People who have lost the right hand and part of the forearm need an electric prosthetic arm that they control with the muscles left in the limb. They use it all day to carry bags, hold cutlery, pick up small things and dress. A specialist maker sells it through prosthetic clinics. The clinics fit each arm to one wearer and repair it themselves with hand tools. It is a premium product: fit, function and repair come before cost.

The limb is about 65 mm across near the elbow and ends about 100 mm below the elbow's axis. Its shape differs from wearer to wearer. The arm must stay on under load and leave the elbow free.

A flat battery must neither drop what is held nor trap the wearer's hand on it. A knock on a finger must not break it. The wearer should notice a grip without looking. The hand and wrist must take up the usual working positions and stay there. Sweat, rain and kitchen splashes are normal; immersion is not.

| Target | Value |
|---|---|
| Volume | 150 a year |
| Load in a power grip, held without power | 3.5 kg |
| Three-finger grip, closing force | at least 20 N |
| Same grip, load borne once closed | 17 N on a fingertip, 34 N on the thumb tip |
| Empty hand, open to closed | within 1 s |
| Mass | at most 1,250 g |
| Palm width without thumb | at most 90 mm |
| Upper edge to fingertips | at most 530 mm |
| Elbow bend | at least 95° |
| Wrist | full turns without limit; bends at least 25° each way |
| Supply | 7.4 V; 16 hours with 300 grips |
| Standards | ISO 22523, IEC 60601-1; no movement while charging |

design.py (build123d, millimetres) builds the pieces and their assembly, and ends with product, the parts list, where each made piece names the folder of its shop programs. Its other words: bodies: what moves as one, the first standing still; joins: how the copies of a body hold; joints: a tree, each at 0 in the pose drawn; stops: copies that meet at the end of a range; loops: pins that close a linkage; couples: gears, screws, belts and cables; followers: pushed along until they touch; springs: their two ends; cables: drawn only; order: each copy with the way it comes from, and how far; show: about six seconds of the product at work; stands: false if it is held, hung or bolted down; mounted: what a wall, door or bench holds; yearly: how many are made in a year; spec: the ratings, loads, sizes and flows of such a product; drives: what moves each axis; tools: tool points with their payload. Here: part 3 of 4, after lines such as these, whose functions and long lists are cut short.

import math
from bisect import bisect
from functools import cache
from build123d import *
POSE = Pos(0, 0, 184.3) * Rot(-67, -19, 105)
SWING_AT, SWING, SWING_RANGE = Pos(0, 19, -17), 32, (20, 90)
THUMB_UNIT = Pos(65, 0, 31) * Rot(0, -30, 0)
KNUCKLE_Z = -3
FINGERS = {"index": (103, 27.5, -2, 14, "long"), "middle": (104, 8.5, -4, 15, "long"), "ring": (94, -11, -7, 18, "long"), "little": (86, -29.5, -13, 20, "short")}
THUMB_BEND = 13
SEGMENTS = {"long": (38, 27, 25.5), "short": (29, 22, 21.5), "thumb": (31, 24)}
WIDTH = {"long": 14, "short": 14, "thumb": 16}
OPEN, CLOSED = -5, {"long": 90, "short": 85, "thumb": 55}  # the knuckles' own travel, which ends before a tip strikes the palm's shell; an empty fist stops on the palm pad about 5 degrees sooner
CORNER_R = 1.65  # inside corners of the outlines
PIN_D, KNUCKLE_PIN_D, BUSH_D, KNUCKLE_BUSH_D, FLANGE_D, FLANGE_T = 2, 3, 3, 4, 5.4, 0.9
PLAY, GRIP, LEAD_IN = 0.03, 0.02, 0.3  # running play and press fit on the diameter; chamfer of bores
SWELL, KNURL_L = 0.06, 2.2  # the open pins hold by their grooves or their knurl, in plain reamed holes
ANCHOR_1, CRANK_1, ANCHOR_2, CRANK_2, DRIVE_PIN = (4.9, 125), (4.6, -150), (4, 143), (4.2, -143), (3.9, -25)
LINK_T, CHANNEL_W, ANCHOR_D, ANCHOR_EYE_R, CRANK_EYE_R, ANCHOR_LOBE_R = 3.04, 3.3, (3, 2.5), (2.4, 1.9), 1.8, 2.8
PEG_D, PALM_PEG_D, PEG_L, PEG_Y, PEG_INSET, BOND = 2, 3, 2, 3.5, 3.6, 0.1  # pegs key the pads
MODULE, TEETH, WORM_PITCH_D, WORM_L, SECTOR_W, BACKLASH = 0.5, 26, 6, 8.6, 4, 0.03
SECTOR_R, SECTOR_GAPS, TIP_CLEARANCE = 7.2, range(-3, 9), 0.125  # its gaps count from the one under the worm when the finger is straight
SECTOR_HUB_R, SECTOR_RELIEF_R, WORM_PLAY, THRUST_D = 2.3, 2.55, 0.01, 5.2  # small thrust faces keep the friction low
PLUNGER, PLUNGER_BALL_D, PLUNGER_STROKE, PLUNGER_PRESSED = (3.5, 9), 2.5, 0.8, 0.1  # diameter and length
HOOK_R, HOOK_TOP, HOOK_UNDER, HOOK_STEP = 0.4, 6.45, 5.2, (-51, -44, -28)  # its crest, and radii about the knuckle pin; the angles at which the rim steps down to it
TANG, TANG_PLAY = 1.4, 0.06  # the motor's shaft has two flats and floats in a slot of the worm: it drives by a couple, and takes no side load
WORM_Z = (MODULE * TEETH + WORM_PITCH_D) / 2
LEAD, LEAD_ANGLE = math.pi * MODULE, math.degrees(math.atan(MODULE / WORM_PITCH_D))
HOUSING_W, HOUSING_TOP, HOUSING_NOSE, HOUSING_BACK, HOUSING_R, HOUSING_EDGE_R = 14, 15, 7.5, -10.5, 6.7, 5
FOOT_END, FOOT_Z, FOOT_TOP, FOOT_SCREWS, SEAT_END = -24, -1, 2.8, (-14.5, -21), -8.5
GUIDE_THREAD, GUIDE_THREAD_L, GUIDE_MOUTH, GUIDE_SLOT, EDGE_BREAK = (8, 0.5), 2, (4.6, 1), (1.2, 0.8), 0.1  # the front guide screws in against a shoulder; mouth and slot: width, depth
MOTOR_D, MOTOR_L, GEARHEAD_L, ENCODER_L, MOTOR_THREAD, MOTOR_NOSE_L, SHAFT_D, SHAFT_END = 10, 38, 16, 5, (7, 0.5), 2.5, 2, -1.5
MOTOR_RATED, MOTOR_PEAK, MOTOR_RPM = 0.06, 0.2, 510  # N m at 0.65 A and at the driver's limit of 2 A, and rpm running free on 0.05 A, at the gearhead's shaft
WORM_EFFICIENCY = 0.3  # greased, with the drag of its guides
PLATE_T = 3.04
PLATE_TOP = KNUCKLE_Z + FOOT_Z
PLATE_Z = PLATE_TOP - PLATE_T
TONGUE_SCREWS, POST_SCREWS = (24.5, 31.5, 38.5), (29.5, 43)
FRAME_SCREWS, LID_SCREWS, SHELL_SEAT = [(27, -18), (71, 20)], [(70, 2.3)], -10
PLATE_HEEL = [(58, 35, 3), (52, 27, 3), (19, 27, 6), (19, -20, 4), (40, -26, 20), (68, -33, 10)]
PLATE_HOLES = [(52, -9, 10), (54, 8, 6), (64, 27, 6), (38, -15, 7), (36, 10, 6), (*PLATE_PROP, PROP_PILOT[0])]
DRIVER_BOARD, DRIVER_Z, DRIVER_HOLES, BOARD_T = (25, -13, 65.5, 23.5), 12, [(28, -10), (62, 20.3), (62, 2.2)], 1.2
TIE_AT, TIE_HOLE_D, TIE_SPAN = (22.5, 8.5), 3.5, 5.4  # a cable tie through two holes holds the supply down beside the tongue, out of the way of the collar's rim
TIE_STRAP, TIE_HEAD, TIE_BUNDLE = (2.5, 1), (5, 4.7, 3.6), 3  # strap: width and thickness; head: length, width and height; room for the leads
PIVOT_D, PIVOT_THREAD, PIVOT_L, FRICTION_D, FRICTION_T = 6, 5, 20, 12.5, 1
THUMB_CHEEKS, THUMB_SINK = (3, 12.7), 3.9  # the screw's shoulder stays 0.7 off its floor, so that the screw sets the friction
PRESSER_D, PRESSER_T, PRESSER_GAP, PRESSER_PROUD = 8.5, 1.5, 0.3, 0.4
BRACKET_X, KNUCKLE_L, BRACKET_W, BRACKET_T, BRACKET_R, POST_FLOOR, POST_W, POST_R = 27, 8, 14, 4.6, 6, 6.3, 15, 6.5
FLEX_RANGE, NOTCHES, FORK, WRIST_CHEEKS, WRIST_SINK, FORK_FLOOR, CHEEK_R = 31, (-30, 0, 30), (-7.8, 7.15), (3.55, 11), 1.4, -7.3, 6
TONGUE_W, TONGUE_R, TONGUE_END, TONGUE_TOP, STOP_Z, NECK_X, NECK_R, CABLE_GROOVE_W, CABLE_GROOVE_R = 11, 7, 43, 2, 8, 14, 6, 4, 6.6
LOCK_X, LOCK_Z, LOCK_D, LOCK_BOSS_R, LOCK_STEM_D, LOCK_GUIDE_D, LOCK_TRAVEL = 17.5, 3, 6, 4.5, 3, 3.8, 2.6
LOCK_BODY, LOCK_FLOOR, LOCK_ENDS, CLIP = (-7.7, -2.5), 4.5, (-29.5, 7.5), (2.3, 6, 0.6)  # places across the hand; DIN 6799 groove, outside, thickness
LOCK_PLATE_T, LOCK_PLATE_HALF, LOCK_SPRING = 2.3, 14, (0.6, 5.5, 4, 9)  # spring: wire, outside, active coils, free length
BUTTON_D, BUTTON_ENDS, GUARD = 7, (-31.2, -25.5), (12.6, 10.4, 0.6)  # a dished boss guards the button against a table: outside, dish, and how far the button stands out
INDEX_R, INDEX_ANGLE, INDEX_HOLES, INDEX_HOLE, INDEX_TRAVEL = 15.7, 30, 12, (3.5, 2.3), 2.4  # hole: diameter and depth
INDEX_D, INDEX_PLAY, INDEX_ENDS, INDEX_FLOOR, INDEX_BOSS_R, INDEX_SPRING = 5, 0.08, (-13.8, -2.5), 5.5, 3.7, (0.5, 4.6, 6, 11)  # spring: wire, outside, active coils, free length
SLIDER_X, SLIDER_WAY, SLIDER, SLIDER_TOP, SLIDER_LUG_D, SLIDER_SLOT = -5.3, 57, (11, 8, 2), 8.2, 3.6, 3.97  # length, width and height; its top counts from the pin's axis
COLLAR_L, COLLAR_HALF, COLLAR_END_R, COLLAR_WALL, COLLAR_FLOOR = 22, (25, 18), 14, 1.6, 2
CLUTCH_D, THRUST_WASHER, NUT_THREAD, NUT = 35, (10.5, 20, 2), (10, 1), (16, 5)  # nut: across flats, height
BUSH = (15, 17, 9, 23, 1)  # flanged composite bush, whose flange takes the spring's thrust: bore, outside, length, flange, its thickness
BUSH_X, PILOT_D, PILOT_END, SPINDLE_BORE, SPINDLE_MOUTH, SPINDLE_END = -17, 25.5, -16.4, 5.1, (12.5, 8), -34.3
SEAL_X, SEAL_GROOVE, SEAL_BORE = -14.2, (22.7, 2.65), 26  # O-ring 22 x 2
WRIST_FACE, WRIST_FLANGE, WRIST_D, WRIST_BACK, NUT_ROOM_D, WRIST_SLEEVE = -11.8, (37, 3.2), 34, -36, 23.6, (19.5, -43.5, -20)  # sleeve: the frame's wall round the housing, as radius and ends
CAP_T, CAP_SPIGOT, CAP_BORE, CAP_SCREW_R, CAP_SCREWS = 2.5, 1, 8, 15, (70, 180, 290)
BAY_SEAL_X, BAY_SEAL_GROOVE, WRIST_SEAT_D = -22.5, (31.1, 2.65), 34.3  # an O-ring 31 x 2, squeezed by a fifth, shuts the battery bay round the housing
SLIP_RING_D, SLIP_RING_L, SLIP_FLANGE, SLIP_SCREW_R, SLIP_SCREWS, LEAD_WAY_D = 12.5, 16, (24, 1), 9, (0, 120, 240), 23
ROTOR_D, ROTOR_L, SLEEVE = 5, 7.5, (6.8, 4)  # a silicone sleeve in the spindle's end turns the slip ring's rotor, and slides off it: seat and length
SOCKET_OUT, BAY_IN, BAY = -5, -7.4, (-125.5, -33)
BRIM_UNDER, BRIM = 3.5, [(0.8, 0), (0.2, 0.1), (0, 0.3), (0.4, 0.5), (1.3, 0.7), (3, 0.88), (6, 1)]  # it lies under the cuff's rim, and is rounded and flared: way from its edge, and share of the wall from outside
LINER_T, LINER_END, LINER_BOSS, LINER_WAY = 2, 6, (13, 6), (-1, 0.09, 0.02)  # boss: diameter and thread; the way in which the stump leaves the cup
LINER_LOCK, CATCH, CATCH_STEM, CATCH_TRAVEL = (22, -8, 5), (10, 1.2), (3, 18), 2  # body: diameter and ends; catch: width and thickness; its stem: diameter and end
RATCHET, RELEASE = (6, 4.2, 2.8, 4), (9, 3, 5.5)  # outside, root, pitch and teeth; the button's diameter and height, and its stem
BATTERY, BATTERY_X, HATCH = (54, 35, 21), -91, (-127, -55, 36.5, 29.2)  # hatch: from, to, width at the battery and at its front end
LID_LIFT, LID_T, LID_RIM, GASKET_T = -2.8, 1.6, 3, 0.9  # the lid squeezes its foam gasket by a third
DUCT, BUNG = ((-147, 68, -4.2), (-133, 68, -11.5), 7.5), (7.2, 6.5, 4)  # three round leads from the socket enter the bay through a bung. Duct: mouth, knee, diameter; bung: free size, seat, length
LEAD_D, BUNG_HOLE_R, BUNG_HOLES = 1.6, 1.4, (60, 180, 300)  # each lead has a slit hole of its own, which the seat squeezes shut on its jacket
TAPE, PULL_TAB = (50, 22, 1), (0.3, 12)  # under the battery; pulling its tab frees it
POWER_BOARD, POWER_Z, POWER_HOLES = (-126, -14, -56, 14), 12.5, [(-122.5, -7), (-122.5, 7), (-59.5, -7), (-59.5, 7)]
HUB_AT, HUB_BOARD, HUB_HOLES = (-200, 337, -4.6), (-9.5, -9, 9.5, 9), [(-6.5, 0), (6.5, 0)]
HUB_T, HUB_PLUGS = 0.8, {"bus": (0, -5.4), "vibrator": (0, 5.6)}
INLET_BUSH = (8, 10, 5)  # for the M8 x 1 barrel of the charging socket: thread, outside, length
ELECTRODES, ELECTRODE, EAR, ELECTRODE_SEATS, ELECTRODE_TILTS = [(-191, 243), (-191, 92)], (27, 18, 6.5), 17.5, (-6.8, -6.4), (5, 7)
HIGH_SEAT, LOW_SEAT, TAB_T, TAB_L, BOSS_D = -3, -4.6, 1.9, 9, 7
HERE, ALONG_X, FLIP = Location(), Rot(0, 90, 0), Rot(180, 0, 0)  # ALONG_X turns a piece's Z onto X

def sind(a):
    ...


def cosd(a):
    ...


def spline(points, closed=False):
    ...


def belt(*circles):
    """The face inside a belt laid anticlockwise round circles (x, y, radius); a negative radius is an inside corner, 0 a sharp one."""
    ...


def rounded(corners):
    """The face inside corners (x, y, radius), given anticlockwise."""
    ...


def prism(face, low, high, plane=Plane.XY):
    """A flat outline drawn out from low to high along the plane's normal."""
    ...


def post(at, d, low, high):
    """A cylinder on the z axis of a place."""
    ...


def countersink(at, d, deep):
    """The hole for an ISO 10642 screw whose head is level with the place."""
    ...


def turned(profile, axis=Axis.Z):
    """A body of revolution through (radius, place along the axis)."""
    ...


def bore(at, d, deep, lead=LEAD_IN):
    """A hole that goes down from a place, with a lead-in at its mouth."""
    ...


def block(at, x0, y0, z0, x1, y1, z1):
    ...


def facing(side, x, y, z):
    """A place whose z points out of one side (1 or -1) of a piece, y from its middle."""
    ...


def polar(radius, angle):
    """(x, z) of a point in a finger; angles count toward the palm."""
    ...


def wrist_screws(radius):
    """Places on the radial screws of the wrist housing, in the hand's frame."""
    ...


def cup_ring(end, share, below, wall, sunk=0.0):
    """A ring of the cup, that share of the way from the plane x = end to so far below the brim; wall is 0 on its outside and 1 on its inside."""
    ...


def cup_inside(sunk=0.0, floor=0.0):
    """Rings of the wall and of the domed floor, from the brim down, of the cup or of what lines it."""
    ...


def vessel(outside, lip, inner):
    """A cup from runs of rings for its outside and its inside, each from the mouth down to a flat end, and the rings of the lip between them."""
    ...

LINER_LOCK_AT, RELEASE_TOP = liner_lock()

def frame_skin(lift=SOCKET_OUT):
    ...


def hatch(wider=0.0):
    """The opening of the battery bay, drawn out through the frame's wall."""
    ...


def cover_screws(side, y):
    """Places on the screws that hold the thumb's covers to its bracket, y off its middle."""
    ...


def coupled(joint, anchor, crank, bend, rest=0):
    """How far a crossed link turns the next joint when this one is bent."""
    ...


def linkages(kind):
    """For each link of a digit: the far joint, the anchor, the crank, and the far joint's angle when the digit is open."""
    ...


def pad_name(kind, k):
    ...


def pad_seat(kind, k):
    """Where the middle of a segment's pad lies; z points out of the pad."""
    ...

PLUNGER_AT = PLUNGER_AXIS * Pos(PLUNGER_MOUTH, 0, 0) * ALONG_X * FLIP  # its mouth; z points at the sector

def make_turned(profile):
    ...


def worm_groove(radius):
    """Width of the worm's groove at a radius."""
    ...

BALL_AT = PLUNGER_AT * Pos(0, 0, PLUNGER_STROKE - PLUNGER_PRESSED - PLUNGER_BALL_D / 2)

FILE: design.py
def hook_angle():
    """Where the crest of the sector's hook lies, so that the ball presses on its flank."""
    ball, crest, apart = BALL_AT.position, HOOK_TOP - HOOK_R, PLUNGER_BALL_D / 2 + HOOK_R
    return math.degrees(math.acos((ball.length ** 2 + crest ** 2 - apart ** 2) / (2 * ball.length * crest)) - math.atan2(ball.Z, ball.X))


def sector_relief():
    """What is cut from the wheel: the step down to its hook, the open seat of the shear pin, and room for the link's eye."""
    crest, cove = Vector(*polar(HOOK_TOP - HOOK_R, hook_angle())), PLUNGER_BALL_D / 2 + 0.1
    middle = crest + (Vector(BALL_AT.position.X, BALL_AT.position.Z) - crest).normalized() * (cove + HOOK_R + 0.001)
    step = [(*polar(r, a), 0) for r, a in zip((SECTOR_R + 0.5, HOOK_TOP, HOOK_TOP - 0.1), HOOK_STEP)]
    return belt((10, 10, 0), *step, (middle.X, middle.Y, cove), (crest.X, crest.Y, -HOOK_R), (*polar(HOOK_UNDER, hook_angle()), 0), (*polar(*DRIVE_PIN), (PIN_D + PLAY) / 2), (0, 0, -SECTOR_HUB_R),
                (*polar(ANCHOR_1[0], ANCHOR_1[1] - OPEN), SECTOR_RELIEF_R), (-10, -3.5, 0), (-10, -10, 0), (10, -10, 0))


def gap_flank(y, side):
    """A tooth's flank in the sector's plane y, from its root out: what the worm's thread leaves standing as the two roll on each other."""
    pitch, thread = MODULE * TEETH / 2, []
    for k in range(120):
        r = WORM_PITCH_D / 2 + MODULE + TIP_CLEARANCE - k / 100
        thread.append((WORM_Z - math.sqrt(r * r - y * y), (LEAD - worm_groove(r) + BACKLASH) / 2 - side * LEAD * math.asin(y / r) / math.tau))  # height over the sector's axis, and reach along the worm
    root, points = thread[0][0], []
    for share in (0, 0.1, 0.25, 0.45, 0.7, 1):
        radius = root + share * (SECTOR_R + 0.1 - root)
        swing = max(reach / pitch + abs(math.sqrt(radius ** 2 - height ** 2) / pitch - math.acos(height / radius)) for height, reach in thread if height <= radius)
        points.append(Vector(0, radius, y).rotate(Axis.Z, -side * math.degrees(swing)))
    return points


def tooth_gap():
    """The gap that lies under the worm."""
    sections = []
    for k in range(-3, 4):
        left, right = (gap_flank(k * (SECTOR_W / 6 + 0.01), side) for side in (-1, 1))
        sections.append(Wire([Edge.make_line(left[0], right[0]), spline(right), Edge.make_line(right[-1], left[-1]), spline(left[::-1])]))
    return Solid.make_loft(sections)


THROAT_R = WORM_PITCH_D / 2 - MODULE


def make_worm_sector():
    """The wheel's axis is Z; its X and Y are the finger's X and Z."""
    gap = tooth_gap()
    with BuildPart() as sector:
        with BuildSketch(Plane.XZ):
            Rectangle(SECTOR_R, SECTOR_W, align=(Align.MIN, Align.CENTER))
            with Locations((WORM_Z, 0)):
                Circle(THROAT_R, mode=Mode.SUBTRACT)
        revolve(axis=Axis.Z)
        add(prism(sector_relief(), -SECTOR_W, SECTOR_W), mode=Mode.SUBTRACT)
        add([gap.rotate(Axis.Z, k * 360 / TEETH) for k in SECTOR_GAPS], mode=Mode.SUBTRACT)
        Hole((KNUCKLE_PIN_D + PLAY) / 2)
    return sector.part


# ---------------------------------------------------------------- Chassis, thumb base and wrist

def knuckle(name):
    """The frame of a digit's drive, in the hand."""
    if name == "thumb":
        return THUMB_AT * THUMB_UNIT
    x, y, splay, *_ = FINGERS[name]
    return Pos(x, y, KNUCKLE_Z) * Rot(0, 0, splay)


def on_plate(name, x, y):
    return tuple((knuckle(name) * Pos(x, y)).position)[:2]


THUMB_AT = SWING_AT * Rot(-90 - SWING, 0, 0)
FOOT_HOLES = [on_plate(name, x, 0) for name in FINGERS for x in FOOT_SCREWS]
POST_HOLES = [(x, SWING_AT.position.Y) for x in POST_SCREWS]
TIE_HOLES = [(TIE_AT[0], TIE_AT[1] + side * TIE_SPAN / 2) for side in (1, -1)]
POST_TOP = PLATE_Z - SWING_AT.position.Z


def chassis_outline():
    half = HOUSING_W / 2
    front = [("little", -half), ("little", half + 2.5), ("ring", -half), ("ring", half + 2.5), ("middle", -half), ("index", half)]
    return rounded(PLATE_HEEL + [(*on_plate(name, SEAT_END, y), 1) for name, y in front])


def make_chassis():
    with BuildPart() as plate:
        with BuildSketch(Plane.XY.offset(PLATE_Z)):
            add(chassis_outline())
            for x, y, d in PLATE_HOLES + [(*at, 2.9) for at in FRAME_SCREWS + LID_SCREWS] + [(*at, 3.4) for at in POST_HOLES] + [(*at, 2) for at in DRIVER_HOLES] + [(*at, TIE_HOLE_D) for at in TIE_HOLES]:
                with Locations((x, y)):
                    Circle(d / 2, mode=Mode.SUBTRACT)
        extrude(amount=PLATE_T)
        add([countersink(Pos(*at, PLATE_Z) * FLIP, 2.5, 4) for at in FOOT_HOLES] + [countersink(Pos(x, 0, PLATE_Z) * FLIP, 3, 4) for x in TONGUE_SCREWS], mode=Mode.SUBTRACT)
    return plate.part


def tongue_outline():
    """Its two horns meet the floor of the fork at the ends of the wrist's travel."""
    horn = (FORK_FLOOR + STOP_Z * sind(FLEX_RANGE)) / cosd(FLEX_RANGE)
    return belt((horn, STOP_Z, 0), (0, 0, TONGUE_R), (horn, -STOP_Z, 0), (NECK_X, PLATE_TOP - NECK_R, -NECK_R), (TONGUE_END, PLATE_TOP, 0), (TONGUE_END, TONGUE_TOP, 0),
                (LOCK_X + LOCK_BOSS_R + NECK_R, TONGUE_TOP + NECK_R, -NECK_R), (LOCK_X, LOCK_Z, LOCK_BOSS_R))


def groove_floor():
    return belt((0, 0, CABLE_GROOVE_R), (NECK_X, -CABLE_GROOVE_R, 0), (NECK_X, STOP_Z, 0))


def make_wrist_tongue():
    half = TONGUE_W / 2
    with BuildPart() as tongue:
        add(prism(tongue_outline(), -half, half, Plane.XZ))
        with BuildSketch(Plane.XZ):  # the leads pass round the pivot in this groove
            Rectangle(2 * NECK_X, 4 * STOP_Z)
            add(groove_floor(), mode=Mode.SUBTRACT)
        extrude(amount=CABLE_GROOVE_W / 2, both=True, mode=Mode.SUBTRACT)
        add([bore(facing(side, 0, half, 0), PIVOT_D + PLAY, TONGUE_W) for side in (1, -1)], mode=Mode.SUBTRACT)
        add([bore(facing(-1, LOCK_X, half, LOCK_Z), d, deep) for d, deep in ((LOCK_D, half + LOCK_FLOOR), (LOCK_STEM_D, TONGUE_W))], mode=Mode.SUBTRACT)
        add([bore(Pos(x, 0, PLATE_TOP) * FLIP, 3, TONGUE_TOP - PLATE_TOP + 2) for x in TONGUE_SCREWS], mode=Mode.SUBTRACT)
    return tongue.part


def lock_plate_outline():
    """Its heel lies on the floor of the fork; the lock pin's stem passes outside its rim."""
    reach, angle = math.hypot(LOCK_X, LOCK_Z), math.degrees(math.atan2(LOCK_Z, LOCK_X))
    with BuildSketch() as outline:
        Circle(reach - LOCK_STEM_D / 2 - 0.3)
        with Locations((FORK_FLOOR + PLAY, 0)):
            Rectangle(2 * reach, 2 * LOCK_PLATE_HALF, align=(Align.MIN, Align.CENTER), mode=Mode.INTERSECT)
        with Locations(*[(reach * cosd(angle + a), reach * sind(angle + a)) for a in NOTCHES]):
            Circle(LOCK_D / 2, mode=Mode.SUBTRACT)
    return outline.face()


def make_lock_plate():
    """z = 0 lies on the tongue. Its chamfer leads the bolt in, and presses the disc spring as the plate is pushed into the fork."""
    outline = lock_plate_outline()
    with BuildPart() as plate:
        with BuildSketch():
            add(outline)
        extrude(amount=LOCK_PLATE_T)
        chamfer(plate.edges().group_by(Axis.Z)[0], LEAD_IN)
        add(bore(FLIP, PIVOT_D + PLAY, LOCK_PLATE_T), mode=Mode.SUBTRACT)
    return plate.part


def lock_pin_profile():
    """(radius, y) from the button's end: stem, bolt, the spring's guide, whose end stops the stroke, and the tail with the groove of its clip."""
    stem, bolt, guide, groove, seat_y = (LOCK_STEM_D - PLAY) / 2, (LOCK_D - PLAY) / 2, LOCK_GUIDE_D / 2, CLIP[0] / 2, TONGUE_W / 2
    (start, end), (near, far), stop = LOCK_ENDS, LOCK_BODY, LOCK_FLOOR - LOCK_TRAVEL
    return [(stem - LEAD_IN, start), (stem, start + LEAD_IN), (stem, near), (bolt - LEAD_IN, near), (bolt, near + LEAD_IN), (bolt, far), (guide, far), (guide, stop), (stem, stop),
            (stem, seat_y - 0.05), (groove, seat_y - 0.05), (groove, seat_y + CLIP[2]), (stem, seat_y + CLIP[2]), (stem, end - LEAD_IN), (stem - LEAD_IN, end)]


def make_lock_pin():
    return make_turned([(0, LOCK_ENDS[0]), *lock_pin_profile(), (0, LOCK_ENDS[1])])


def make_lock_button():
    with BuildPart() as button:
        with BuildSketch(Plane.XY.offset(BUTTON_ENDS[0])):
            Circle(BUTTON_D / 2)
        extrude(amount=BUTTON_ENDS[1] - BUTTON_ENDS[0])
        fillet(button.edges().sort_by(Axis.Z)[0], 2)
        add(bore(Pos(0, 0, BUTTON_ENDS[1]), LOCK_STEM_D + BOND, BUTTON_ENDS[1] - LOCK_ENDS[0]), mode=Mode.SUBTRACT)
    return button.part


def make_lock_spring():
    wire, outside, *_ = LOCK_SPRING
    return make_ring(outside - 2 * wire, outside, 0, LOCK_FLOOR - LOCK_BODY[1])


def pivot_bore(head, cheeks, gap, sink):
    """The holes for a pivot screw, from the outer face of a fork's near cheek: for the shoulder, and for the thread."""
    return [bore(head, PIVOT_D + 0.1, cheeks[0] + gap + sink), bore(head, PIVOT_THREAD, sum(cheeks) + gap)]


PRESSER_X = BRACKET_X - FRICTION_T - PRESSER_T
THUMB_GAP, WRIST_GAP = PRESSER_GAP + PRESSER_T + KNUCKLE_L + 2 * FRICTION_T, FORK[1] - FORK[0]
POST_X, POST_L = PRESSER_X - PRESSER_GAP - THUMB_CHEEKS[0], THUMB_GAP + sum(THUMB_CHEEKS)
THUMB_PIVOT, WRIST_PIVOT = Pos(POST_X, 0, 0) * ALONG_X * FLIP, facing(-1, 0, WRIST_CHEEKS[0] - FORK[0], 0)


def post_outline():
    return belt((0, 0, POST_R), (POST_W / 2, POST_FLOOR, 0), (POST_W / 2, POST_TOP, 0), (-POST_W / 2, POST_TOP, 0), (-POST_W / 2, POST_FLOOR, 0))


def make_thumb_post():
    inner = POST_X + THUMB_CHEEKS[0]
    with BuildPart() as fork:
        add(prism(post_outline(), POST_X, POST_X + POST_L, Plane.YZ))
        add(block(HERE, inner, -9, -9, inner + THUMB_GAP, 9, POST_FLOOR), mode=Mode.SUBTRACT)
        add([*pivot_bore(THUMB_PIVOT, THUMB_CHEEKS, THUMB_GAP, THUMB_SINK), bore(THUMB_PIVOT, PRESSER_D, THUMB_CHEEKS[0])], mode=Mode.SUBTRACT)
        add([bore(Pos(x, 0, POST_TOP), 3, 5) for x in POST_SCREWS], mode=Mode.SUBTRACT)
    return fork.part


def presser_outline():
    """Its straight edge lies on the floor of the post, so that it slides and can't turn."""
    return rounded([(-POST_R, POST_FLOOR - 0.1, 0), (-POST_R, -POST_R, POST_R - 0.5), (POST_R, -POST_R, POST_R - 0.5), (POST_R, POST_FLOOR - 0.1, 0)])


def make_presser():
    with BuildPart() as presser:
        add(prism(presser_outline(), PRESSER_X, PRESSER_X + PRESSER_T, Plane.YZ))
        with BuildSketch(Plane.YZ.offset(POST_X - PRESSER_PROUD)):
            Circle(PRESSER_D / 2 - PLAY)
        extrude(amount=PRESSER_X - POST_X + PRESSER_PROUD)
        add(post(ALONG_X, PIVOT_D + PLAY, 0, BRACKET_X), mode=Mode.SUBTRACT)
    return presser.part


def on_bracket(x, z):
    """A point of the thumb's drive, in the thumb's own x and z."""
    at = (THUMB_UNIT * Pos(x, 0, z)).position
    return at.X, at.Z


def bracket_outline():
    slope = math.tan(math.radians(-THUMB_UNIT.orientation.Y))
    top, under = on_bracket(SEAT_END, FOOT_Z), on_bracket(SEAT_END, FOOT_Z - BRACKET_T)
    far = BRACKET_X + KNUCKLE_L
    return rounded([(*under, 0), (*top, 0), (BRACKET_X, top[1] - slope * (top[0] - BRACKET_X), 0), (BRACKET_X, -POST_FLOOR, 0), (far, -POST_FLOOR, 0), (far, under[1] - slope * (under[0] - far), CORNER_R)])


def bracket_end():
    """The bracket seen along its pivot: a corner meets the floor of the post at each end of the swing."""
    half, low = BRACKET_W / 2, SWING_RANGE[0]
    return belt((-half, 30, 0), (-half, (half * cosd(low) - POST_FLOOR) / sind(low), 0), (0, 0, BRACKET_R), (half, -POST_FLOOR, 0), (half, 30, 0))


def make_thumb_bracket():
    with BuildPart() as bracket:
        add(prism(bracket_outline(), -BRACKET_W / 2, BRACKET_W / 2, Plane.XZ))
        add(prism(bracket_end(), 0, 70, Plane.YZ), mode=Mode.INTERSECT)
        add(bore(Pos(BRACKET_X, 0, 0) * ALONG_X * FLIP, PIVOT_D + PLAY, KNUCKLE_L), mode=Mode.SUBTRACT)
        add([countersink(THUMB_UNIT * Pos(x, 0, FOOT_Z - BRACKET_T) * FLIP, 2.5, 5) for x in FOOT_SCREWS], mode=Mode.SUBTRACT)
        add([bore(at, d, deep) for side in (1, -1) for at in cover_screws(side, BRACKET_W / 2) for d, deep in ((2, 4.5), (1.6, BRACKET_W / 2))], mode=Mode.SUBTRACT)
    return bracket.part


FRICTION_WASHER, CLUTCH_WASHER = (PIVOT_D + 0.2, FRICTION_D, FRICTION_T), (PILOT_D + 0.3, CLUTCH_D, round(-COLLAR_L / 2 - WRIST_FACE, 2))  # bore, outside, thickness


def make_friction_washer():
    return make_washer(*FRICTION_WASHER)


INDEX_SPOT = (INDEX_R * cosd(INDEX_ANGLE), INDEX_R * sind(INDEX_ANGLE))  # y and z
INDEX_AT = Pos(0, *INDEX_SPOT) * Rot(SLIDER_WAY - 90, 0, 0)  # x runs along the index pin, z toward its slider


def clutch_outline():
    """Its notch lets the index pin through; x and y are the hand's y and z."""
    inside, outside, _ = CLUTCH_WASHER
    with BuildSketch() as outline:
        Circle(outside / 2)
        with PolarLocations(INDEX_R + 2, 1, INDEX_ANGLE):
            SlotCenterToCenter(4, INDEX_HOLE[0] + 0.3, mode=Mode.SUBTRACT)
        Circle(inside / 2, mode=Mode.SUBTRACT)
    return outline.face()


def make_clutch_washer():
    outline = clutch_outline()
    with BuildPart() as washer:
        extrude(outline, amount=CLUTCH_WASHER[2])
    return washer.part


COLLAR_SEAT = COLLAR_FLOOR - COLLAR_L / 2
BUSH_END = BUSH_X - BUSH[2]
FLANGE_SEAT = BUSH_END + BUSH[4]


def oval(half_w, half_h, end_r):
    """An oval of four arcs."""
    x = half_w - end_r
    side_r = (x * x + half_h ** 2 - end_r ** 2) / (2 * (half_h - end_r))
    join = Vector(x, 0) + Vector(x, side_r - half_h).normalized() * end_r
    corners = [Vector(u * join.X, v * join.Y) for u, v in ((1, -1), (1, 1), (-1, 1), (-1, -1))]
    crowns = [(half_w, 0), (0, half_h), (-half_w, 0), (0, -half_h)]
    return Face(Wire([Edge.make_three_point_arc(a, crown, b) for a, crown, b in zip(corners, crowns, corners[1:] + corners[:1])]))


def spindle_profile():
    """(radius, x) of the spindle as it is turned, from the thread up to the flange; its journal ends short of the thrust washer."""
    thread, seat_r, pilot, (groove_d, groove_w) = NUT_THREAD[0] / 2, (BUSH[0] - PLAY) / 2, PILOT_D / 2, SEAL_GROOVE
    relief, shoulder = BUSH_END - 0.8, BUSH_END + 0.7
    return [(thread - 0.6, SPINDLE_END), (thread, SPINDLE_END + 0.6), (thread, relief), (thread - 0.75, relief), (thread - 0.75, shoulder),
            (seat_r - LEAD_IN, shoulder), (seat_r, shoulder + LEAD_IN), (seat_r, PILOT_END), (pilot - LEAD_IN, PILOT_END), (pilot, PILOT_END + LEAD_IN),
            (pilot, SEAL_X - groove_w / 2), (groove_d / 2, SEAL_X - groove_w / 2), (groove_d / 2, SEAL_X + groove_w / 2), (pilot, SEAL_X + groove_w / 2), (pilot, COLLAR_SEAT)]


def collar_outline(wall=0.0):
    return oval(COLLAR_HALF[0] - wall, COLLAR_HALF[1] - wall, COLLAR_END_R - wall)


def flange_outline():
    """The oval that turns the collar."""
    return collar_outline(COLLAR_WALL + PLAY)


def cheek_outline():
    return rounded([(FORK_FLOOR, TONGUE_R, 0), (FORK_FLOOR, -TONGUE_R, 0), (TONGUE_R, -TONGUE_R, CHEEK_R), (TONGUE_R, TONGUE_R, CHEEK_R)])


CHEEK_SPANS = [(FORK[0] - WRIST_CHEEKS[0], FORK[0]), (FORK[1], FORK[1] + WRIST_CHEEKS[1])]


def index_boss():
    """The thick cheek rises round the index pin."""
    near, far = CHEEK_SPANS[1]
    return belt((near, 0, 0), (far, 0, 0), (far, TONGUE_R, 0), (*INDEX_SPOT, INDEX_BOSS_R), (near, TONGUE_R + 1.5, 0))


SLOT_ENDS = (SLIDER_X, SLIDER_X + INDEX_TRAVEL - (SLIDER_SLOT - SLIDER_LUG_D) / 2)  # the slider's lug ends its stroke in the slot


def slider_slot():
    return prism(belt(*[(x, 0, SLIDER_SLOT / 2) for x in SLOT_ENDS]), 0, SLIDER_TOP).moved(INDEX_AT)


def make_spindle():
    with BuildPart() as spindle:
        add(turned([(0, SPINDLE_END), *spindle_profile(), (0, COLLAR_SEAT)], Axis.X))
        add(prism(flange_outline(), COLLAR_SEAT, FORK_FLOOR, Plane.YZ))
        add([*[prism(cheek_outline(), -high, -low, Plane.XZ) for low, high in CHEEK_SPANS], prism(index_boss(), FORK_FLOOR, TONGUE_R, Plane.YZ)])
        add([post(INDEX_AT * ALONG_X, INDEX_D, COLLAR_SEAT, INDEX_FLOOR), slider_slot()], mode=Mode.SUBTRACT)
        add([bore(Pos(SPINDLE_END, 0, 0) * ALONG_X * FLIP, SPINDLE_BORE, FORK_FLOOR - SPINDLE_END), post(Pos(FORK_FLOOR, 0, 0) * ALONG_X, SPINDLE_MOUTH[0], -SPINDLE_MOUTH[1], 0)], mode=Mode.SUBTRACT)
        add([bore(Pos(SPINDLE_END, 0, 0) * ALONG_X * FLIP, *SLEEVE), *pivot_bore(WRIST_PIVOT, WRIST_CHEEKS, WRIST_GAP, WRIST_SINK)], mode=Mode.SUBTRACT)
    return spindle.part


def make_collar():
    with BuildPart() as collar:
        with BuildSketch(Plane.YZ):
            add(collar_outline())
        extrude(amount=COLLAR_L / 2, both=True)
        chamfer([e for e in collar.edges() if abs(e.center().X) > 1], 0.5)
        with BuildSketch(Plane.YZ.offset(COLLAR_SEAT)):
            add(collar_outline(COLLAR_WALL))
        extrude(amount=COLLAR_L, mode=Mode.SUBTRACT)
        add(bore(Pos(COLLAR_SEAT, 0, 0) * ALONG_X, PILOT_D + 0.2, COLLAR_FLOOR), mode=Mode.SUBTRACT)
        add([post(INDEX_AT * ALONG_X, INDEX_HOLE[0] + 0.1, -COLLAR_L, COLLAR_SEAT), slider_slot()], mode=Mode.SUBTRACT)
    return collar.part


def index_pin_profile():
    """(radius, x) from its nose; its shoulder rests on the collar's floor."""
    nose, body, (start, end) = (INDEX_HOLE[0] - INDEX_PLAY) / 2, (INDEX_D - INDEX_PLAY) / 2, INDEX_ENDS
    return [(nose - LEAD_IN, start), (nose, start + LEAD_IN), (nose, COLLAR_SEAT), (body, COLLAR_SEAT), (body, end - EDGE_BREAK), (body - EDGE_BREAK, end)]


def make_index_pin():
    with BuildPart() as index:
        add(turned([(0, INDEX_ENDS[0]), *index_pin_profile(), (0, INDEX_ENDS[1])], Axis.X))
        add(post(Pos(SLIDER_X, 0, 0), 2, -INDEX_D, INDEX_D), mode=Mode.SUBTRACT)
    return index.part


def make_index_spring():
    wire, outside, *_ = INDEX_SPRING
    return make_ring(outside - 2 * wire, outside, 0, INDEX_FLOOR - INDEX_ENDS[1])


def make_slider():
    """It follows the collar's curve, and its lug is screwed down on the index pin; the origin lies on that pin's axis."""
    length, width, height = SLIDER
    under, top = [prism(collar_outline(-lift), -COLLAR_L, COLLAR_L, Plane.YZ).moved(INDEX_AT.inverse()) for lift in (0.25, 0.25 + height)]
    with BuildPart() as slider:
        with BuildSketch(), Locations((SLIDER_X, 0)):
            RectangleRounded(length, width, 2)
        extrude(amount=SLIDER_TOP + 1)
        add(top, mode=Mode.INTERSECT)
        add(under, mode=Mode.SUBTRACT)
        add(post(Pos(SLIDER_X, 0, 0), SLIDER_LUG_D, 0, SLIDER_TOP - 1))
        with BuildSketch(Plane.XZ), Locations(*[(SLIDER_X + side * (length / 2 - 1.8), SLIDER_TOP) for side in (1, -1)]):  # two flutes for the thumb
            Circle(0.6)
        extrude(amount=width, both=True, mode=Mode.SUBTRACT)
        add([post(ALONG_X, INDEX_D - INDEX_PLAY, -COLLAR_L, 0), countersink(Pos(SLIDER_X, 0, SLIDER_TOP), 2, SLIDER_TOP)], mode=Mode.SUBTRACT)
    return slider.part


def wrist_housing_profile():
    room, outer, flange, seal, seat_r = NUT_ROOM_D / 2, WRIST_D / 2, WRIST_FLANGE[0] / 2, SEAL_BORE / 2, BUSH[1] / 2
    return [(room + 0.5, WRIST_BACK), (outer - 0.5, WRIST_BACK), (outer, WRIST_BACK + 0.5), (outer, WRIST_FACE - WRIST_FLANGE[1]), (flange, WRIST_FACE - WRIST_FLANGE[1]), (flange, WRIST_FACE - 0.3),
            (flange - 0.3, WRIST_FACE), (seal + 0.4, WRIST_FACE), (seal, WRIST_FACE - 1), (seal, BUSH_X), (seat_r, BUSH_X), (seat_r, FLANGE_SEAT + 0.5), (seat_r + 0.5, FLANGE_SEAT),
            (room, FLANGE_SEAT), (room, WRIST_BACK + 0.5)]


def cap_screws(x, radius=CAP_SCREW_R, angles=CAP_SCREWS):
    return [Pos(x, radius * cosd(a), radius * sind(a)) * ALONG_X * FLIP for a in angles]


def slip_ring_screws(x):
    return cap_screws(x, SLIP_SCREW_R, SLIP_SCREWS)


def index_holes():
    return [Rot(k * 360 / INDEX_HOLES, 0, 0) * Pos(WRIST_FACE, *INDEX_SPOT) * ALONG_X for k in range(INDEX_HOLES)]


def make_wrist_housing():
    groove_d, groove_w = BAY_SEAL_GROOVE
    with BuildPart() as housing:
        add(turned(wrist_housing_profile(), Axis.X))
        add([post(at, 3, -6.5, 1) for at in wrist_screws(WRIST_D / 2)], mode=Mode.SUBTRACT)
        add([post(at, 2, -5.5, 1) for at in cap_screws(WRIST_BACK)], mode=Mode.SUBTRACT)
        add([bore(at, *INDEX_HOLE, EDGE_BREAK) for at in index_holes()], mode=Mode.SUBTRACT)
        with BuildSketch(), Locations((BAY_SEAL_X, groove_d / 2)):
            Rectangle(groove_w, WRIST_D, align=(Align.CENTER, Align.MIN))
        revolve(axis=Axis.X, mode=Mode.SUBTRACT)
    return housing.part


def wrist_cap_profile():
    """Its spigot centres it in the housing; the slip ring is screwed to its back."""
    hole, spigot, back, front = CAP_BORE / 2, NUT_ROOM_D / 2 - PLAY, WRIST_BACK - CAP_T, WRIST_BACK + CAP_SPIGOT
    return [(hole, back), (WRIST_D / 2 - 0.5, back), (WRIST_D / 2, back + 0.5), (WRIST_D / 2, WRIST_BACK), (spigot, WRIST_BACK), (spigot, front - LEAD_IN), (spigot - LEAD_IN, front), (hole, front)]


def make_wrist_cap():
    with BuildPart() as cap:
        add(turned(wrist_cap_profile(), Axis.X))
        add([post(at, 2.3, -CAP_T, 1) for at in cap_screws(WRIST_BACK - CAP_T)], mode=Mode.SUBTRACT)
        add([post(at, 2, -CAP_T - CAP_SPIGOT, 1) for at in slip_ring_screws(WRIST_BACK - CAP_T)], mode=Mode.SUBTRACT)
    return cap.part


# ---------------------------------------------------------------- Boards

def make_board(corners, holes, thickness):
    x0, y0, x1, y1 = corners
    with BuildPart() as board:
        with BuildSketch():
            with Locations(((x0 + x1) / 2, (y0 + y1) / 2)):
                RectangleRounded(x1 - x0, y1 - y0, 2)
            with Locations(*holes):
                Circle(1.1, mode=Mode.SUBTRACT)
        extrude(amount=thickness)
    return board.part


def make_driver_board():
    return make_board(DRIVER_BOARD, DRIVER_HOLES, BOARD_T)


def make_power_board():
    return make_board(POWER_BOARD, POWER_HOLES, BOARD_T)


def make_hub_board():
    return make_board(HUB_BOARD, HUB_HOLES, HUB_T)


# ---------------------------------------------------------------- Bought parts

def make_screw(standard, d, length):
    r, tip = d / 2, 0.1 * d
    head = {"ISO10642": [(r, -0.62 * d), (1.12 * d, 0), (0, 0)],
            "ISO7380": [(r, 0), (0.95 * d, 0), (0.95 * d, 0.08 * d), (0.86 * d, 0.22 * d), (0.65 * d, 0.42 * d), (0.38 * d, 0.55 * d), (0, 0.55 * d)],
            "ISO7045": [(r, 0), (d, 0), (d, 0.36 * d), (0.88 * d, 0.62 * d), (0.6 * d, 0.8 * d), (0, 0.8 * d)]}[standard]
    with BuildPart() as screw:
        add(turned([(0, -length), (r - tip, -length), (r, tip - length), *head]))
        with BuildSketch(Plane.XY.offset(head[-1][1])):
            if standard == "ISO7045":
                Rectangle(d, 0.22 * d)
                Rectangle(0.22 * d, d)
            else:
                RegularPolygon({2: 1.3, 2.5: 1.5, 3: 2}[d] / 2, 6, major_radius=False)
        extrude(amount=-0.36 * d, mode=Mode.SUBTRACT)
    return screw.part


def make_dowel(d, length):
    return make_turned([(0, 0), (0.4 * d, 0), (d / 2, 0.1 * d), (d / 2, length - 0.1 * d), (0.4 * d, length), (0, length)])


def make_holding_pin(d, length, start, end):
    """A pin that is swollen from start to end by grooves or a knurl, at its fitted size."""
    r, swell, tip = d / 2, (d + SWELL) / 2, 0.2
    return make_turned([(0, 0), (r - tip, 0), (r, tip), (r, start), (swell, start + tip), (swell, end - tip), (r, end), (r, length - tip), (r - tip, length), (0, length)])


def make_knurled_pin(d, length, knurl=KNURL_L):
    return make_holding_pin(d, length, length - 0.3 - knurl, length - 0.3)


def make_plunger():
    """z = 0 is its mouth, which is rolled in over the ball."""
    (d, length), r, lip = PLUNGER, PLUNGER_BALL_D / 2, 0.15
    return make_turned([(0, -length), (d / 2 - 0.2, -length), (d / 2, 0.2 - length), (d / 2, -0.3), (d / 2 - 0.3, 0), (r - 0.02, 0), (r - 0.02, -lip), (r + 0.05, -lip), (r + 0.05, -0.6 * length), (0, -0.6 * length)])


def make_plunger_ball():
    with BuildPart() as ball:
        Sphere(PLUNGER_BALL_D / 2)
    return ball.part


def make_ring(inside, outside, low, high):
    return make_turned([(inside / 2, low), (outside / 2, low), (outside / 2, high), (inside / 2, high)])


def make_washer(inside, outside, thickness):
    return make_ring(inside, outside, 0, thickness)


def make_shoulder_screw(length):
    """ISO 7379; z = 0 is the end of its shoulder."""
    r, thread, relief, neck = PIVOT_D / 2, PIVOT_THREAD / 2, 0.47 * PIVOT_D, 3.86 / 2
    with BuildPart() as screw:
        add(turned([(0, length + 4.5), (4.6, length + 4.5), (5, length + 4.1), (5, length), (relief, length), (relief, length - 2), (r, length - 2), (r, 0.18), (r - 0.18, 0), (neck, 0), (neck, -2.4), (thread, -2.4),
                    (thread, -9.02), (thread - 0.48, -9.5), (0, -9.5)]))
        with BuildSketch(Plane.XY.offset(length + 4.5)):
            RegularPolygon(1.5, 6, major_radius=False)
        extrude(amount=-2.4, mode=Mode.SUBTRACT)
    return screw.part


def make_disc_spring(inside, outside, thickness, height):
    """DIN 2093, at its fitted height; its rim stands on z = 0."""
    return make_turned([(outside / 2, 0), (outside / 2, thickness), (inside / 2, height), (inside / 2, height - thickness)])


def make_thin_nut():
    flats, height = NUT
    with BuildPart() as nut:
        with BuildSketch():
            RegularPolygon(flats / 2, 6, major_radius=False)
            Circle(NUT_THREAD[0] / 2, mode=Mode.SUBTRACT)
        extrude(amount=height)
        add(turned([(0, 0), (flats / 2 - 0.4, 0), (flats / 2 + 1.3, 1), (flats / 2 + 1.3, height - 1), (flats / 2 - 0.4, height), (0, height)]), mode=Mode.INTERSECT)
    return nut.part


def make_e_clip():
    """Open toward +x."""
    groove, outside, thickness = CLIP
    with BuildPart() as clip:
        with BuildSketch():
            Circle(outside / 2)
            Circle(groove / 2, mode=Mode.SUBTRACT)
            Rectangle(outside, 0.85 * groove, align=(Align.MIN, Align.CENTER), mode=Mode.SUBTRACT)
        extrude(amount=thickness)
    return clip.part


def make_o_ring(inside, cord):
    with BuildPart() as ring:
        Torus((inside + cord) / 2, cord / 2)
    return ring.part


def make_standoff():
    """z = 0 is the shoulder above its stud."""
    with BuildPart() as standoff:
        with BuildSketch():
            RegularPolygon(1.75, 6, major_radius=False)
        extrude(amount=DRIVER_Z - PLATE_TOP)
        Cylinder(1, 3, align=(Align.CENTER, Align.CENTER, Align.MAX))
        add(post(Pos(0, 0, DRIVER_Z - PLATE_TOP), 2, -5, 0), mode=Mode.SUBTRACT)
    return standoff.part


def make_cable_tie():
    """Drawn shut round the leads, which run along x, and the chassis under them; z = 0 is the chassis's top."""
    (width, thickness), (length, across, height), r = TIE_STRAP, TIE_HEAD, TIE_BUNDLE / 2
    with BuildPart() as tie:
        with BuildSketch(Plane.YZ):
            add(belt((-r, -PLATE_T, thickness), (r, -PLATE_T, thickness), (r, TIE_BUNDLE, thickness), (0, r, r + thickness)))
            add(belt((-r, -PLATE_T, 0), (r, -PLATE_T, 0), (r, TIE_BUNDLE, 0), (0, r, r)), mode=Mode.SUBTRACT)
        extrude(amount=width / 2, both=True)
        with BuildSketch(Plane.XZ.offset(-r)):  # the head, with the tail cut flush
            with Locations((0, TIE_BUNDLE + thickness / 2)):
                RectangleRounded(across, length, length / 5)
        extrude(amount=-height)
    return tie.part


def make_gear_motor():
    """Gearhead, motor and encoder; z = 0 is the face behind the threaded nose."""
    r, nose, hole = MOTOR_D / 2, MOTOR_THREAD[0] / 2, SHAFT_D / 2 + PLAY
    return make_turned([(0, -4), (2, -4), (2, -2.9), (hole, -2.9), (hole, MOTOR_NOSE_L), (nose - 0.3, MOTOR_NOSE_L), (nose, MOTOR_NOSE_L - 0.3), (nose, 0), (r, 0), (r, 0.3 - GEARHEAD_L), (r - 0.3, -GEARHEAD_L), (r, -0.3 - GEARHEAD_L),
                        (r, ENCODER_L - MOTOR_L), (r - 0.4, ENCODER_L - MOTOR_L), (r - 0.4, -MOTOR_L), (0, -MOTOR_L)])


def make_motor_shaft():
    end = SHAFT_END - HOUSING_BACK
    with BuildPart() as shaft:
        add(turned([(0, -3.95), (1.9, -3.95), (1.9, -2.95), (SHAFT_D / 2, -2.95), (SHAFT_D / 2, end - 0.3), (SHAFT_D / 2 - 0.3, end), (0, end)]))
        add([block(Rot(0, 0, a), TANG / 2, -2, MOTOR_NOSE_L + 0.5, 2, 2, end) for a in (0, 180)], mode=Mode.SUBTRACT)
    return shaft.part


def make_slip_ring():
    """z = 0 is the face of its flange, which lies on the back of the wrist cap."""
    (flange, thick), r, hole = SLIP_FLANGE, SLIP_RING_D / 2, ROTOR_D / 2 + PLAY
    face = Pos(WRIST_BACK - CAP_T, 0, 0) * ALONG_X
    with BuildPart() as ring:
        add(turned([(0, -SLIP_RING_L), (r, -SLIP_RING_L), (r, -thick), (flange / 2, -thick), (flange / 2, 0), (hole, 0), (hole, -4), (0, -4)]))
        add([post(face.inverse() * at, 2.3, 0, thick) for at in slip_ring_screws(WRIST_BACK - CAP_T)], mode=Mode.SUBTRACT)
    return ring.part

def make_slip_ring_rotor():
    return make_turned([(0, -3.9), (ROTOR_D / 2, -3.9), (ROTOR_D / 2, ROTOR_L - LEAD_IN), (ROTOR_D / 2 - LEAD_IN, ROTOR_L), (0, ROTOR_L)])


def make_wrist_bush():
    """z = 0 is under its flange."""
    inside, outside, length, flange, thick = BUSH
    r, end = (outside + GRIP) / 2, thick - length
    return make_turned([(inside / 2, end), (r - 0.2, end), (r, end + 0.6), (r, 0), (flange / 2, 0), (flange / 2, thick), (inside / 2 + 0.6, thick), (inside / 2, thick - 0.6)])


def make_battery():
    with BuildPart() as pack:
        Box(*BATTERY)
        fillet(pack.edges().filter_by(Axis.X), 3)
    return pack.part


def make_tape():
    """Its tab runs up the battery's end."""
    (thick, wide), end = PULL_TAB, BATTERY[0] / 2
    with BuildPart() as tape:
        Box(*TAPE, align=(Align.CENTER, Align.CENTER, Align.MAX))
        add([block(HERE, 0, -wide / 2, -thick, end, wide / 2, 0), block(HERE, end, -wide / 2, -thick, end + thick, wide / 2, BATTERY[2] + 1)])
    return tape.part


def make_gasket():
    """As it lies round the hatch, before the lid squeezes it."""
    with BuildPart() as gasket:
        add(hatch(LID_RIM - 0.2).cut(hatch(0.3)))
        add(frame_skin(SOCKET_OUT + GASKET_T), mode=Mode.INTERSECT)
        add(frame_skin(), mode=Mode.SUBTRACT)
    return gasket.part


LINER_FACE = LINER_LOCK[2] + 2  # where the pin's collar bears on the liner, above the catch


def make_liner():
    """As the cup shapes it; it is cut just above the brim, and a threaded plate is moulded into its end."""
    (boss, thread), flare = LINER_BOSS, BRIM[-2:1:-1]
    lip = [*flare, (-1.2, 0.2), (-1.9, 0.2, LINER_T / 3), (-1.6, 0.3, 0.7 * LINER_T), *[(below - 0.6, wall, LINER_T) for below, wall in flare[-2::-1]]]
    with BuildPart() as liner:
        add(vessel(cup_inside(), [cup_ring(0, 1, *row) for row in lip], cup_inside(LINER_T, LINER_END)))
        add(post(LINER_LOCK_AT, boss, LINER_FACE, LINER_FACE + 3))
        add(post(LINER_LOCK_AT, thread, 0, LINER_FACE + thread), mode=Mode.SUBTRACT)
    return liner.part


def make_liner_pin():
    """z = 0 is the catch, which lies behind its last tooth."""
    (outside, root, pitch, teeth), half, thread = RATCHET, CATCH[1] / 2, LINER_BOSS[1]
    ratchet = [(r / 2, z - half - k * pitch) for k in range(teeth) for r, z in ((root, 2 * half + 0.1), (root, 0), (outside, 0), (outside, -0.3))]
    with BuildPart() as ratchet_pin:
        add(turned([(0, LINER_FACE + thread - 1), (thread / 2, LINER_FACE + thread - 1), (thread / 2, LINER_FACE - 1), (outside / 2 - 0.1, LINER_FACE - 1), (outside / 2 - 0.1, half + 1), *ratchet, (1, -teeth * pitch - 1), (0, -teeth * pitch - 1)]))
        with BuildSketch(Plane.XY.offset(LINER_FACE)):
            RegularPolygon(4, 6, major_radius=False)
        extrude(amount=-1.5)
    return ratchet_pin.part


def make_liner_lock():
    (d, low, top), (width, thick), stem = LINER_LOCK, CATCH, CATCH_STEM[0]
    with BuildPart() as body:
        add(turned([(RATCHET[0] / 2 + 0.1, low), (d / 2, low), (d / 2, top - 0.5), (d / 2 - 0.5, top), (RATCHET[0] / 2 + 2, top), (RATCHET[0] / 2 + 0.1, top - 2)]))
        Box(d - 4, width + 0.1, thick + 0.1, mode=Mode.SUBTRACT)
        add(post(ALONG_X, stem + 0.1, RATCHET[0] / 2 + 1, d), mode=Mode.SUBTRACT)
    return body.part


def make_liner_catch():
    """Its spring, which is inside the lock, holds the end of its slot against the pin."""
    (width, thick), (stem, end), reach = CATCH, CATCH_STEM, LINER_LOCK[0] / 2 - 2
    with BuildPart() as catch:
        with BuildSketch():
            with Locations((CATCH_TRAVEL / 2, 0)):
                Rectangle(2 * reach - CATCH_TRAVEL, width)
            with Locations((CATCH_TRAVEL, 0)):
                SlotOverall(RATCHET[1] + 2 * CATCH_TRAVEL + 0.1, RATCHET[0] + 0.2, mode=Mode.SUBTRACT)
        extrude(amount=thick / 2, both=True)
        add(post(ALONG_X, stem, reach - 1, end))
    return catch.part


def make_bung():
    """At its free size."""
    with BuildPart() as bung:
        Cylinder(BUNG[0] / 2, BUNG[2])
        with Locations(*[(BUNG_HOLE_R * cosd(a), BUNG_HOLE_R * sind(a)) for a in BUNG_HOLES]):
            Hole(LEAD_D / 2)
    return bung.part


def make_electrode():
    """z = 0 is under its ears; three steel contacts stand toward the limb."""
    length, width, height = ELECTRODE
    with BuildPart() as electrode:
        with BuildSketch(Plane.XY.offset(1)):
            RectangleRounded(length, width, 2)
        extrude(amount=-height)
        with BuildSketch():
            SlotCenterToCenter(2 * EAR, 6)
        extrude(amount=TAB_T)
        with Locations((0, 0, 1 - height)), GridLocations(9, 0, 3, 1):
            Box(5, 12, 1.2)
        add([countersink(Pos(side * EAR, 0, TAB_T), 2, 4) for side in (1, -1)], mode=Mode.SUBTRACT)
    return electrode.part


def make_switch():
    """Snap-in rocker switch for a cut-out of 13.5 x 8.5; z = 0 is the panel's face."""
    with BuildPart() as switch:
        with BuildSketch():
            RectangleRounded(15, 10.5, 1)
        extrude(amount=1.5)
        Box(13.2, 8.2, 10.5, align=(Align.CENTER, Align.CENTER, Align.MAX))
        with BuildSketch(Plane.XZ):
            Polygon((6.5, -2), (7.3, -2.4), (6.5, -6.8), align=None)
            mirror(about=Plane.YZ)
        extrude(amount=1.8, both=True)
        with BuildSketch(Plane.XZ):
            Polygon((-5.4, 1), (5.4, 1), (4.9, 3), (0, 1.8), (-5.4, 1.8), align=None)
        extrude(amount=3.2, both=True)
        with Locations((0, 0, -13.5), (5, 0, -13.5)):
            Box(0.8, 2.8, 6)
    return switch.part


def make_inlet():
    """Keyed push-pull socket with four sunk contacts; z = 0 is under its flange."""
    r = INLET_BUSH[0] / 2
    with BuildPart() as inlet:
        add(turned([(0, -13), (3.25, -13), (3.25, -8), (r, -8), (r, 0), (r + 1, 0), (r + 1, 2), (2.85, 2), (2.85, -4), (0, -4)]))
        with Locations((2.85, 0, -1)):
            Box(1, 1.2, 6)
        with Locations((0, 0, -4)), PolarLocations(1.3, 4, 45):
            Hole(0.35, 3)
    return inlet.part


# ---------------------------------------------------------------- Where every piece stands, and how it gets there

PLACES, BODIES, JOINS, JOINTS, LOOPS, COUPLES, FOLLOWERS, DRIVES, STOPS, SPRINGS, CABLES = {}, {"forearm": []}, [], [], [], [], [], [], [], [], []
UP, DOWN, AHEAD, BEHIND, THUMB_SIDE, LITTLE_SIDE = (0, 0, 1), (0, 0, -1), (1, 0, 0), (-1, 0, 0), (0, 1, 0), (0, -1, 0)
PAIR, WITH_SIGNALS = ("red", "black"), ("red", "black", "grey")
UPRIGHT = Rot(90, 0, 0)  # takes a flat piece's X and Y to a finger's X and Z


def spot(at, *point):
    return [round(v, 4) for v in (POSE * at * Pos(*point)).position]


def way(at, direction):
    return [round(v, 6) for v in (POSE * at * Pos(*direction)).position - (POSE * at).position]


def put(name, at, body, *joins):
    """Sets one more copy of a piece on a body, joined to other copies, and gives its name."""
    PLACES.setdefault(name, []).append(POSE * at)
    copy = f"{name}-{len(PLACES[name])}"
    BODIES.setdefault(body, []).append(copy)
    JOINS.extend([copy, other, how] for other, how in joins)
    return copy


def step(copies, at=None, direction=UP, travel=20):
    copies = [copies] if isinstance(copies, str) else list(copies)
    return {"put": copies, "from": way(at, direction), "travel": travel} if at else {"put": copies}


def fit(name, at, body, *joins, travel=15):
    """The step that brings a new copy in along its own z."""
    return step(put(name, at, body, *joins), at, UP, travel)


def hinge(name, on, moves, at, axis=THUMB_SIDE, **more):
    JOINTS.append({"name": name, "type": "hinge", "on": on, "moves": moves, "at": spot(at), "axis": way(at, axis), **more})


def slide(name, on, moves, at, axis, **more):
    JOINTS.append({"name": name, "type": "slide", "on": on, "moves": moves, "at": spot(at), "axis": way(at, axis), **more})


def pin(kind, at, d, length, body, *joins):
    """A pin across a finger; a short one needs no join, since the cheeks of the fork shut it in."""
    return fit(f"{kind} {d}x{length}", at * facing(1, 0, -length / 2, 0), body, *joins, travel=22)


def bushes(name, at, width, body, fork):
    return [fit(name, at * facing(side, 0, width / 2, 0), body, (fork, "press"), travel=6) for side in (1, -1)]


def segment_name(kind, k):
    return {"long": "Finger", "short": "Little finger", "thumb": "Thumb"}[kind] + " " + ("tip" if k == len(SEGMENTS[kind]) - 1 else ("base", "middle")[k])


def link_name(kind, k):
    return segment_name(kind, k) + " link"


def digit_frames(name):
    """The kind of a digit, and the angle and the frame of each of its segments."""
    bend, kind = (THUMB_BEND, "thumb") if name == "thumb" else FINGERS[name][3:]
    angles, frames = [bend], [knuckle(name) * Rot(0, bend, 0)]
    for (x, z), anchor, crank, rest in linkages(kind):
        angles.append(coupled((x, z), anchor, crank, angles[-1], rest))
        frames.append(frames[-1] * Pos(x, 0, z) * Rot(0, angles[-1], 0))
    return kind, angles, frames


def off_joint(linkage_pin):
    x, z = polar(*linkage_pin)
    return Pos(x, 0, z)


def digit(name, base):
    """Places a digit with its drive on the body `base`. Gives its housing and the steps that build it, from the tip down."""
    kind, angles, frames = digit_frames(name)
    unit, count, width = knuckle(name), len(frames), WIDTH[kind]
    bodies = [base] + [f"{name} {segment_name(kind, k).split()[-1]} segment" for k in range(count)]
    housing, wheel = put("Knuckle housing", unit, base), f"{name} sector"
    copies = [housing] + [put(segment_name(kind, k), frames[k], bodies[k + 1]) for k in range(count)]
    sector, plunger = put("Worm sector", frames[0] * UPRIGHT, wheel), put("Ball plunger", frames[0] * PLUNGER_AT, bodies[1], (copies[1], "glue"))
    ball = put("Plunger ball", frames[0] * BALL_AT, f"{name} ball")
    settings = {"wrist turn": 0, "wrist flexion": 0, "thumb swing": (SWING_RANGE[1] - SWING) * (name == "thumb")}  # what is set by hand stays set while a digit runs; the thumb closes fully only across the palm
    hinge(name, base, wheel, unit, range=[OPEN - angles[0], CLOSED[kind] - angles[0]], after={**settings, f"{name} fold": 0})
    hinge(f"{name} fold", wheel, bodies[1], unit, range=[0, CLOSED[kind] - angles[0]], after={**settings, name: 0}, holds_by=[ball, sector])
    slide(f"{name} ball", bodies[1], f"{name} ball", frames[0] * PLUNGER_AT, DOWN, range=[-PLUNGER_PRESSED, PLUNGER_STROKE - PLUNGER_PRESSED])
    FOLLOWERS.append({"joint": f"{name} ball", "between": [ball, sector], "toward": -1})
    steps, anchors = [step(copies[-1])], []
    for k in reversed(range(count - 1)):
        _, anchor, crank, _ = linkages(kind)[k]
        start, end = frames[k] * Rot(0, -angles[k], 0) * off_joint(anchor), frames[k + 1] * off_joint(crank)
        run = (start.inverse() * end).position
        lie, rod = start * Rot(0, -math.degrees(math.atan2(run.Z, run.X)), 0), f"{name} link {k + 1}"
        hinge(f"{name} {bodies[k + 2].split()[-2]} joint", bodies[k + 1], bodies[k + 2], frames[k + 1])
        hinge(rod, bodies[k], rod, start)
        LOOPS.append({"between": [rod, bodies[k + 2]], "at": spot(end), "axis": way(end, THUMB_SIDE)})
        steps += [step(put(link_name(kind, k), lie * Pos(0, LINK_T / 2, 0) * UPRIGHT, rod), frames[k], BEHIND, 12), pin("Dowel", end, PIN_D, 8, bodies[k + 2]),
                  step(copies[k + 1] if k else f"@{name} base", frames[k], BEHIND, 55), pin("Grooved pin", frames[k + 1], PIN_D, width + 2, bodies[k + 2], (copies[k + 2], "press")),
                  *bushes("Joint bush", frames[k + 1], width, bodies[k + 1], copies[k + 1]), *anchors]
        anchors = [pin("Knurled pin", start, ANCHOR_D[k], HOUSING_W, bodies[k], (copies[k], "press"))]

    axis = unit * Pos(0, 0, WORM_Z) * ALONG_X
    spin, rotor = axis * Rot(0, 0, -TEETH * angles[0]), f"{name} worm"
    worm, motor, shaft = put("Worm", spin, rotor), put("Gear motor", axis * Pos(0, 0, HOUSING_BACK), base), put("Gear motor shaft", spin * Pos(0, 0, HOUSING_BACK), rotor)
    hinge(rotor, base, rotor, axis, UP)
    COUPLES.append({"follows": rotor, "drive": name, "ratio": -TEETH, "between": [worm, sector]})
    DRIVES.append({"joint": name, "by": [motor, shaft], "rated": round(MOTOR_RATED * TEETH * WORM_EFFICIENCY, 2), "peak": round(MOTOR_PEAK * TEETH * WORM_EFFICIENCY, 2), "speed": round(MOTOR_RPM * 6 / TEETH)})
    drive = [step(housing), fit("Rear guide", axis, base, (housing, "press")), step(worm, axis), fit("Front guide", axis, base), step([motor, shaft], axis, DOWN)]
    shear = pin("Shear pin", frames[0] * off_joint(DRIVE_PIN), PIN_D, 8, bodies[1], (copies[1], "press"))
    STOPS.extend([{"joint": f"{name} fold", "at": 0, "between": [*shear["put"], sector]}, {"joint": f"{name} fold", "at": CLOSED[kind] - angles[0], "between": [copies[1], *anchors[0]["put"]]}])
    steps += [step(sector, frames[0], (-1, 0, 0.2)), shear, step(f"@{name} drive", unit, UP, 25),
              pin("Dowel", unit, KNUCKLE_PIN_D, HOUSING_W, wheel), *bushes("Knuckle bush", unit, HOUSING_W, base, housing), *anchors]
    steps += [fit(pad_name(kind, k), frames[k] * pad_seat(kind, k), bodies[k + 1], (copies[k + 1], "glue")) for k in range(kind == "thumb", count)]
    return housing, [{"group": f"{name} drive", "steps": drive}, {"group": f"{name} base", "steps": [step(copies[1]), step([plunger, ball], frames[0] * PLUNGER_AT)]}, {"group": name, "steps": steps}]


def with_inserts(group, cover, body, size, places):
    return {"group": group, "steps": [step(cover), *[fit(f"Insert {size}", at, body, (cover, "press"), travel=5) for at in places]]}
